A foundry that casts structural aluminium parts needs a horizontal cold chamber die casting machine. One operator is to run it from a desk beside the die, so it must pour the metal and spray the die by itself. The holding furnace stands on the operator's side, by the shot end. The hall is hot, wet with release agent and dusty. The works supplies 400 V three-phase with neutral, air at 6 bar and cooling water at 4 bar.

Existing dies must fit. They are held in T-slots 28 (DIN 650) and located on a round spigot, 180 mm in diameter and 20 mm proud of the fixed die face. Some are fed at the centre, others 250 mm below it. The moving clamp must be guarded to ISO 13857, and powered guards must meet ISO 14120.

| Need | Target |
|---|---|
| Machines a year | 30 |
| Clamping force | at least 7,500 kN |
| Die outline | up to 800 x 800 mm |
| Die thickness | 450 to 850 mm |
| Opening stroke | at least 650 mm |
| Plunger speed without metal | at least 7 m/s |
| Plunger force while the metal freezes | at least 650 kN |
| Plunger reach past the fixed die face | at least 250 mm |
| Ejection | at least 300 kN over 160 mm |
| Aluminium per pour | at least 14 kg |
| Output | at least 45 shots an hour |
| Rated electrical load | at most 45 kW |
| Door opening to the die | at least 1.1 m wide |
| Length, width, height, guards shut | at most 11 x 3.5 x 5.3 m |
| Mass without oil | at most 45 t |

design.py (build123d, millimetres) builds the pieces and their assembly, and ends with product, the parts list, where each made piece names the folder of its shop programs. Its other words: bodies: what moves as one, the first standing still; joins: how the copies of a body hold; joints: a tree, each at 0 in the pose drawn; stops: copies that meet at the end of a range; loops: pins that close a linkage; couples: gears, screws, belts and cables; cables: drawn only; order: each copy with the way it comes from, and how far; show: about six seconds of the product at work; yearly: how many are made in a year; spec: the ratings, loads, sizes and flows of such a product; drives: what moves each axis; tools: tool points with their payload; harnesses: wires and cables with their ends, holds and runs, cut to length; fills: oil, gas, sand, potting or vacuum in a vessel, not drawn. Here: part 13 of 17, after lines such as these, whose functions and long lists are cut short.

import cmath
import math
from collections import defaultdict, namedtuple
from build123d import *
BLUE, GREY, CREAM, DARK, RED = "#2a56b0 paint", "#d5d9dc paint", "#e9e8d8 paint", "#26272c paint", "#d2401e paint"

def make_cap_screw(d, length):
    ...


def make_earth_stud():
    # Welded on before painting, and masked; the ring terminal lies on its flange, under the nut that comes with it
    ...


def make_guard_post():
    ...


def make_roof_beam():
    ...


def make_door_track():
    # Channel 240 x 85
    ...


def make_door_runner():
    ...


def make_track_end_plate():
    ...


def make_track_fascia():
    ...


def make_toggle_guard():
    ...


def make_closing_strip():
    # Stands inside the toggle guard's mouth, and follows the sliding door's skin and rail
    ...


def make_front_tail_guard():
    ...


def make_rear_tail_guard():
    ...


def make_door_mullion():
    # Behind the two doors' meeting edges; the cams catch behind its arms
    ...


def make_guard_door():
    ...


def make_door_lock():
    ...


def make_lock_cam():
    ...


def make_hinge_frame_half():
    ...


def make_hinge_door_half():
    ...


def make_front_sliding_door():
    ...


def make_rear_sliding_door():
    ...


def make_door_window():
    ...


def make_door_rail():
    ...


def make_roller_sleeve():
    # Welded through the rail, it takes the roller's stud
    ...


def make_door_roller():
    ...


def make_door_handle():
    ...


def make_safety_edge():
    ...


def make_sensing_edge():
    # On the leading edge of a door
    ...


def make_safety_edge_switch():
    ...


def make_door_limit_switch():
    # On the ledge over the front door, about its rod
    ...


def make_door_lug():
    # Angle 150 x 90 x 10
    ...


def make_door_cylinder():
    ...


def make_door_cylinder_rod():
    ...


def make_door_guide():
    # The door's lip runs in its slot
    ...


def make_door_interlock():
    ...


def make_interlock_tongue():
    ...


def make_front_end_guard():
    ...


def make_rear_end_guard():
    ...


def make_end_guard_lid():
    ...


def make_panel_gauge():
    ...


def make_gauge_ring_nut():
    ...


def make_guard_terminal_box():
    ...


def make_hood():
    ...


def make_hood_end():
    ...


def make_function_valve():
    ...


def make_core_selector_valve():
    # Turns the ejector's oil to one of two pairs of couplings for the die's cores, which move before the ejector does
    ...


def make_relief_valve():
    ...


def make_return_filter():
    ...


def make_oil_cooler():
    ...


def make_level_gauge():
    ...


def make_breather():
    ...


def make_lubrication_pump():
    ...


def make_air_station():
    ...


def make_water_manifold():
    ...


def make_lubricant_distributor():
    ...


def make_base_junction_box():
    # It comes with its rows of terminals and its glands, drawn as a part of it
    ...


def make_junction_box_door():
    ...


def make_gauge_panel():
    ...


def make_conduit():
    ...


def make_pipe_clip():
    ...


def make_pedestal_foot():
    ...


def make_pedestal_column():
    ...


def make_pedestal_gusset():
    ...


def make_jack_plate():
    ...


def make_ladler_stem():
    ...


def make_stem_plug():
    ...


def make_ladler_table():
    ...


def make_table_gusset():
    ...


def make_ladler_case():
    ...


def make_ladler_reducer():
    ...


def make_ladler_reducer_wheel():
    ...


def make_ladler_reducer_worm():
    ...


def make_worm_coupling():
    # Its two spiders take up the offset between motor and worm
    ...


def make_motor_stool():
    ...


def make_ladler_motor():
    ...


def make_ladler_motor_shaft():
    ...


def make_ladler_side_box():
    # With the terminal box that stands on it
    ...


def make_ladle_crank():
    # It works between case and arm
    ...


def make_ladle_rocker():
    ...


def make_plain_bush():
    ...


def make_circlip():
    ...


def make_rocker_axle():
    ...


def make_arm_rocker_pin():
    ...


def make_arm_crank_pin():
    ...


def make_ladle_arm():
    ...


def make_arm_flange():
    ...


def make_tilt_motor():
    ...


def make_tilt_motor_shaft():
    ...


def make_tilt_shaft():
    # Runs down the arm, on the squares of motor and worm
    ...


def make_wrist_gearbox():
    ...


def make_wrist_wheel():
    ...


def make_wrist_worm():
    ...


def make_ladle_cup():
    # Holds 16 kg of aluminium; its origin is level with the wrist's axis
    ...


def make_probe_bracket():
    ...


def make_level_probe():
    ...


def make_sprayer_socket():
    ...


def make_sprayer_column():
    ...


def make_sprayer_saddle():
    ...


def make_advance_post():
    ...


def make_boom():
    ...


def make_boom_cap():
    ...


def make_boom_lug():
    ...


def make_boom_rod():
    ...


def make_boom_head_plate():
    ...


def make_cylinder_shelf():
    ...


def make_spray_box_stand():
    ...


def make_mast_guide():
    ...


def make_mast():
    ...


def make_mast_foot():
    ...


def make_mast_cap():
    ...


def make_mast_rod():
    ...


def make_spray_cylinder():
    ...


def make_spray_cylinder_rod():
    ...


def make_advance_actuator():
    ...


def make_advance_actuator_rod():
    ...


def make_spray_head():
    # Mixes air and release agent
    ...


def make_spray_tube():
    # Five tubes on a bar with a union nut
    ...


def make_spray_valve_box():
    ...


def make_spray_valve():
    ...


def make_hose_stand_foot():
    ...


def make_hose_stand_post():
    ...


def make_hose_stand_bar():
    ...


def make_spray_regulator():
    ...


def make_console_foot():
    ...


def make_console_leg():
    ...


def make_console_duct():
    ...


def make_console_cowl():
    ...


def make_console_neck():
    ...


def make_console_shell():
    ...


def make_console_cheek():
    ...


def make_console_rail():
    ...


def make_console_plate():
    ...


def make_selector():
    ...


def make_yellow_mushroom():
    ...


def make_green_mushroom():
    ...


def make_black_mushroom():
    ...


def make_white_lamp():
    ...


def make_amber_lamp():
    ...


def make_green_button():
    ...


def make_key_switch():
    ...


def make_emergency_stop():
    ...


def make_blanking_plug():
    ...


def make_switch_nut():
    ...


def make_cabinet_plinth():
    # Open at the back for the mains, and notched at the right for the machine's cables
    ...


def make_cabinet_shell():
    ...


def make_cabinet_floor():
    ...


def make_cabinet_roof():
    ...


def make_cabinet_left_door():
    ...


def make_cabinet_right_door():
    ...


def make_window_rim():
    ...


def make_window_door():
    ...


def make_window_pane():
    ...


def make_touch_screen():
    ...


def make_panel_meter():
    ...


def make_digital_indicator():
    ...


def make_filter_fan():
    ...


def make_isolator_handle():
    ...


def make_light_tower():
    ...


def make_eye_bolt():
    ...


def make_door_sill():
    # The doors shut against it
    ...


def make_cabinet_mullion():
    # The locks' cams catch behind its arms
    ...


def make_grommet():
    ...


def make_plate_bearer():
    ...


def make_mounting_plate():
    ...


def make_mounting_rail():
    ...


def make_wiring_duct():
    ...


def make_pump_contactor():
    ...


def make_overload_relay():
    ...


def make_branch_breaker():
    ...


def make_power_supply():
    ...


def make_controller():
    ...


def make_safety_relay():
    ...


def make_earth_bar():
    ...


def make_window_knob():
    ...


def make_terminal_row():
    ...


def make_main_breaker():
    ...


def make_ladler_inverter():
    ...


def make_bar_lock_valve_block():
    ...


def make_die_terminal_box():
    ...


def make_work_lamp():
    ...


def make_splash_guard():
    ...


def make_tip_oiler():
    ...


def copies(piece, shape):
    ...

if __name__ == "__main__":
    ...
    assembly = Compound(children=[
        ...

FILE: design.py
        *copies("Function valve", make_function_valve()),  # Function valve
        *copies("Core selector valve", make_core_selector_valve()),  # Core selector valve
        *copies("Screw M6x40", make_cap_screw(6, 40)),  # Screw M6x40
        *copies("Relief valve", make_relief_valve()),  # Relief valve
        *copies("Return filter", make_return_filter()),  # Return filter
        *copies("Breather", make_breather()),  # Breather
        *copies("Oil cooler", make_oil_cooler()),  # Oil cooler
        *copies("Level gauge", make_level_gauge()),  # Level gauge
        *copies("Lubrication pump", make_lubrication_pump()),  # Lubrication pump
        *copies("Air station", make_air_station()),  # Air station
        *copies("Water manifold", make_water_manifold()),  # Water manifold
        *copies("Screw M6x12", make_cap_screw(6, 12)),  # Screw M6x12
        *copies("Lubricant distributor", make_lubricant_distributor()),  # Lubricant distributor
        *copies("Base junction box", make_base_junction_box()),  # Base junction box
        *copies("Gauge panel", make_gauge_panel()),  # Gauge panel
        *copies("Panel gauge", make_panel_gauge()),  # Panel gauge
        *copies("Gauge ring nut", make_gauge_ring_nut()),  # Gauge ring nut
        *copies("Conduit", make_conduit()),  # Conduit
        *copies("Pipe clip", make_pipe_clip()),  # Pipe clip
        *copies("Guard post", make_guard_post()),  # Guard post
        *copies("Roof beam", make_roof_beam()),  # Roof beam
        *copies("Hood", make_hood()),  # Hood
        *copies("Hood end", make_hood_end()),  # Hood end
        *copies("Door track", make_door_track()),  # Door track
        *copies("Door runner", make_door_runner()),  # Door runner
        *copies("Track end plate", make_track_end_plate()),  # Track end plate
        *copies("Front sliding door", make_front_sliding_door()),  # Front sliding door
        *copies("Door rail", make_door_rail()),  # Door rail
        *copies("Door lug", make_door_lug()),  # Door lug
        *copies("Roller sleeve", make_roller_sleeve()),  # Roller sleeve
        *copies("Door roller", make_door_roller()),  # Door roller
        *copies("Door window", make_door_window()),  # Door window
        *copies("Door handle", make_door_handle()),  # Door handle
        *copies("Safety edge", make_safety_edge()),  # Safety edge
        *copies("Sensing edge", make_sensing_edge()),  # Sensing edge
        *copies("Safety edge switch", make_safety_edge_switch()),  # Safety edge switch
        *copies("Door limit switch", make_door_limit_switch()),  # Door limit switch
        *copies("Door cylinder", make_door_cylinder()),  # Door cylinder
        *copies("Door cylinder rod", make_door_cylinder_rod()),  # Door cylinder rod
        *copies("Door guide", make_door_guide()),  # Door guide
        *copies("Door interlock", make_door_interlock()),  # Door interlock
        *copies("Interlock tongue", make_interlock_tongue()),  # Interlock tongue
        *copies("Track fascia", make_track_fascia()),  # Track fascia
        *copies("Front end guard", make_front_end_guard()),  # Front end guard
        *copies("Toggle guard", make_toggle_guard()),  # Toggle guard
        *copies("Closing strip", make_closing_strip()),  # Closing strip
        *copies("Front tail guard", make_front_tail_guard()),  # Front tail guard
        *copies("Rear tail guard", make_rear_tail_guard()),  # Rear tail guard
        *copies("Door mullion", make_door_mullion()),  # Door mullion
        *copies("Guard door", make_guard_door()),  # Guard door
        *copies("Door lock", make_door_lock()),  # Door lock
        *copies("Lock cam", make_lock_cam()),  # Lock cam
        *copies("Screw M4x8", make_cap_screw(4, 8)),  # Screw M4x8
        *copies("Hinge frame half", make_hinge_frame_half()),  # Hinge frame half
        *copies("Hinge door half", make_hinge_door_half()),  # Hinge door half
        *copies("Rear sliding door", make_rear_sliding_door()),  # Rear sliding door
        *copies("Rear end guard", make_rear_end_guard()),  # Rear end guard
        *copies("End guard lid", make_end_guard_lid()),  # End guard lid
        *copies("Guard terminal box", make_guard_terminal_box()),  # Guard terminal box
        *copies("Pedestal column", make_pedestal_column()),  # Pedestal column
        *copies("Jack plate", make_jack_plate()),  # Jack plate
        *copies("Pedestal foot", make_pedestal_foot()),  # Pedestal foot
        *copies("Pedestal gusset", make_pedestal_gusset()),  # Pedestal gusset
        *copies("Ladler stem", make_ladler_stem()),  # Ladler stem
        *copies("Stem plug", make_stem_plug()),  # Stem plug
        *copies("Ladler table", make_ladler_table()),  # Ladler table
        *copies("Table gusset", make_table_gusset()),  # Table gusset
        *copies("Ladler case", make_ladler_case()),  # Ladler case
        *copies("Ladler reducer", make_ladler_reducer()),  # Ladler reducer
        *copies("Ladler reducer wheel", make_ladler_reducer_wheel()),  # Ladler reducer wheel
        *copies("Ladler reducer worm", make_ladler_reducer_worm()),  # Ladler reducer worm
        *copies("Motor stool", make_motor_stool()),  # Motor stool
        *copies("Worm coupling", make_worm_coupling()),  # Worm coupling
        *copies("Ladler motor", make_ladler_motor()),  # Ladler motor
        *copies("Ladler motor shaft", make_ladler_motor_shaft()),  # Ladler motor shaft
        *copies("Ladler side box", make_ladler_side_box()),  # Ladler side box
        *copies("Junction box door", make_junction_box_door()),  # Junction box door
        *copies("Rocker axle", make_rocker_axle()),  # Rocker axle
        *copies("Ladle arm", make_ladle_arm()),  # Ladle arm
        *copies("Arm flange", make_arm_flange()),  # Arm flange
        *copies("Arm rocker pin", make_arm_rocker_pin()),  # Arm rocker pin
        *copies("Arm crank pin", make_arm_crank_pin()),  # Arm crank pin
        *copies("Wrist gearbox", make_wrist_gearbox()),  # Wrist gearbox
        *copies("Wrist worm", make_wrist_worm()),  # Wrist worm
        *copies("Wrist wheel", make_wrist_wheel()),  # Wrist wheel
        *copies("Tilt shaft", make_tilt_shaft()),  # Tilt shaft
        *copies("Tilt motor", make_tilt_motor()),  # Tilt motor
        *copies("Tilt motor shaft", make_tilt_motor_shaft()),  # Tilt motor shaft
        *copies("Probe bracket", make_probe_bracket()),  # Probe bracket
        *copies("Level probe", make_level_probe()),  # Level probe
        *copies("Ladle crank", make_ladle_crank()),  # Ladle crank
        *copies("Plain bush", make_plain_bush()),  # Plain bush
        *copies("Circlip", make_circlip()),  # Circlip
        *copies("Ladle rocker", make_ladle_rocker()),  # Ladle rocker
        *copies("Ladle cup", make_ladle_cup()),  # Ladle cup
        *copies("Sprayer socket", make_sprayer_socket()),  # Sprayer socket
        *copies("Sprayer column", make_sprayer_column()),  # Sprayer column
        *copies("Sprayer saddle", make_sprayer_saddle()),  # Sprayer saddle
        *copies("Advance post", make_advance_post()),  # Advance post
        *copies("Boom", make_boom()),  # Boom
        *copies("Boom cap", make_boom_cap()),  # Boom cap
        *copies("Boom lug", make_boom_lug()),  # Boom lug
        *copies("Boom head plate", make_boom_head_plate()),  # Boom head plate
        *copies("Cylinder shelf", make_cylinder_shelf()),  # Cylinder shelf
        *copies("Spray box stand", make_spray_box_stand()),  # Spray box stand
        *copies("Mast guide", make_mast_guide()),  # Mast guide
        *copies("Boom rod", make_boom_rod()),  # Boom rod
        *copies("Screw M8x35", make_cap_screw(8, 35)),  # Screw M8x35
        *copies("Advance actuator", make_advance_actuator()),  # Advance actuator
        *copies("Advance actuator rod", make_advance_actuator_rod()),  # Advance actuator rod
        *copies("Mast", make_mast()),  # Mast
        *copies("Mast foot", make_mast_foot()),  # Mast foot
        *copies("Mast cap", make_mast_cap()),  # Mast cap
        *copies("Mast rod", make_mast_rod()),  # Mast rod
        *copies("Spray cylinder", make_spray_cylinder()),  # Spray cylinder
        *copies("Spray cylinder rod", make_spray_cylinder_rod()),  # Spray cylinder rod
        *copies("Spray head", make_spray_head()),  # Spray head
        *copies("Spray tube", make_spray_tube()),  # Spray tube
        *copies("Spray valve box", make_spray_valve_box()),  # Spray valve box
        *copies("Spray valve", make_spray_valve()),  # Spray valve
        *copies("Hose stand foot", make_hose_stand_foot()),  # Hose stand foot
        *copies("Hose stand post", make_hose_stand_post()),  # Hose stand post
        *copies("Hose stand bar", make_hose_stand_bar()),  # Hose stand bar
        *copies("Spray regulator", make_spray_regulator()),  # Spray regulator
        *copies("Bar lock valve block", make_bar_lock_valve_block()),  # Bar lock valve block
        *copies("Die terminal box", make_die_terminal_box()),  # Die terminal box
        *copies("Work lamp", make_work_lamp()),  # Work lamp
        *copies("Splash guard", make_splash_guard()),  # Splash guard
        *copies("Tip oiler", make_tip_oiler()),  # Tip oiler
        *copies("Console foot", make_console_foot()),  # Console foot
        *copies("Console leg", make_console_leg()),  # Console leg
        *copies("Console duct", make_console_duct()),  # Console duct
        *copies("Console neck", make_console_neck()),  # Console neck
        *copies("Console cowl", make_console_cowl()),  # Console cowl
        *copies("Console shell", make_console_shell()),  # Console shell
        *copies("Console rail", make_console_rail()),  # Console rail
        *copies("Console cheek", make_console_cheek()),  # Console cheek
        *copies("Console plate", make_console_plate()),  # Console plate
        *copies("Selector", make_selector()),  # Selector
        *copies("Switch nut", make_switch_nut()),  # Switch nut
        *copies("Yellow mushroom", make_yellow_mushroom()),  # Yellow mushroom
        *copies("Green mushroom", make_green_mushroom()),  # Green mushroom
        *copies("White lamp", make_white_lamp()),  # White lamp
        *copies("Amber lamp", make_amber_lamp()),  # Amber lamp
        *copies("Green button", make_green_button()),  # Green button
        *copies("Key switch", make_key_switch()),  # Key switch
        *copies("Emergency stop", make_emergency_stop()),  # Emergency stop
        *copies("Black mushroom", make_black_mushroom()),  # Black mushroom
        *copies("Blanking plug", make_blanking_plug()),  # Blanking plug
        *copies("Cabinet plinth", make_cabinet_plinth()),  # Cabinet plinth
        *copies("Cabinet floor", make_cabinet_floor()),  # Cabinet floor
        *copies("Cabinet shell", make_cabinet_shell()),  # Cabinet shell
        *copies("Cabinet roof", make_cabinet_roof()),  # Cabinet roof
        *copies("Eye bolt", make_eye_bolt()),  # Eye bolt
        *copies("Light tower", make_light_tower()),  # Light tower
        *copies("Filter fan", make_filter_fan()),  # Filter fan
        *copies("Plate bearer", make_plate_bearer()),  # Plate bearer
        *copies("Mounting plate", make_mounting_plate()),  # Mounting plate
        *copies("Mounting rail", make_mounting_rail()),  # Mounting rail
        *copies("Wiring duct", make_wiring_duct()),  # Wiring duct
        *copies("Earth stud", make_earth_stud()),  # Earth stud
        *copies("Pump contactor", make_pump_contactor()),  # Pump contactor
        *copies("Overload relay", make_overload_relay()),  # Overload relay
        *copies("Branch breaker", make_branch_breaker()),  # Branch breaker
        *copies("Power supply", make_power_supply()),  # Power supply
        *copies("Controller", make_controller()),  # Controller
        *copies("Safety relay", make_safety_relay()),  # Safety relay
        *copies("Terminal row", make_terminal_row()),  # Terminal row
        *copies("Earth bar", make_earth_bar()),  # Earth bar
        *copies("Main breaker", make_main_breaker()),  # Main breaker
        *copies("Ladler inverter", make_ladler_inverter()),  # Ladler inverter
        *copies("Isolator handle", make_isolator_handle()),  # Isolator handle
        *copies("Door sill", make_door_sill()),  # Door sill
        *copies("Cabinet mullion", make_cabinet_mullion()),  # Cabinet mullion
        *copies("Grommet", make_grommet()),  # Grommet
        *copies("Cabinet left door", make_cabinet_left_door()),  # Cabinet left door
        *copies("Cabinet right door", make_cabinet_right_door()),  # Cabinet right door
        *copies("Touch screen", make_touch_screen()),  # Touch screen
        *copies("Panel meter", make_panel_meter()),  # Panel meter
        *copies("Digital indicator", make_digital_indicator()),  # Digital indicator
        *copies("Window rim", make_window_rim()),  # Window rim
        *copies("Window door", make_window_door()),  # Window door
        *copies("Window knob", make_window_knob()),  # Window knob
        *copies("Window pane", make_window_pane()),  # Window pane
    ])

STANDARDS = {"Screw": "ISO4762", "Bolt": "ISO4017", "Nut": "ISO4032"}
product = {
    "name": "Cold chamber die casting machine, 8,500 kN",
    "yearly": 30,
    "pieces": {
        "Base flange": {"folder": "base_flange", "material": "mild steel S235", "finish": DARK},
        "Base web": {"folder": "base_web", "material": "mild steel S235", "finish": DARK},
        "Far base web": {"folder": "far_base_web", "material": "mild steel S235", "finish": DARK},
        "Base chord": {"folder": "base_chord", "material": "structural steel S355", "finish": DARK},
        "Base rib": {"folder": "base_rib", "material": "mild steel S235", "finish": DARK},
        "Base front plate": {"folder": "base_front_plate", "material": "mild steel S235", "finish": DARK},
        "Base rear plate": {"folder": "base_rear_plate", "material": "mild steel S235", "finish": DARK},
        "Base bulkhead": {"folder": "base_bulkhead", "material": "mild steel S235", "finish": DARK},
        "Tank baffle": {"folder": "tank_baffle", "material": "mild steel S235", "finish": DARK},
        "Balance pipe": {"folder": "balance_pipe", "material": "mild steel S235", "finish": DARK},
        "Tank floor": {"folder": "tank_floor", "material": "mild steel S235", "finish": DARK},
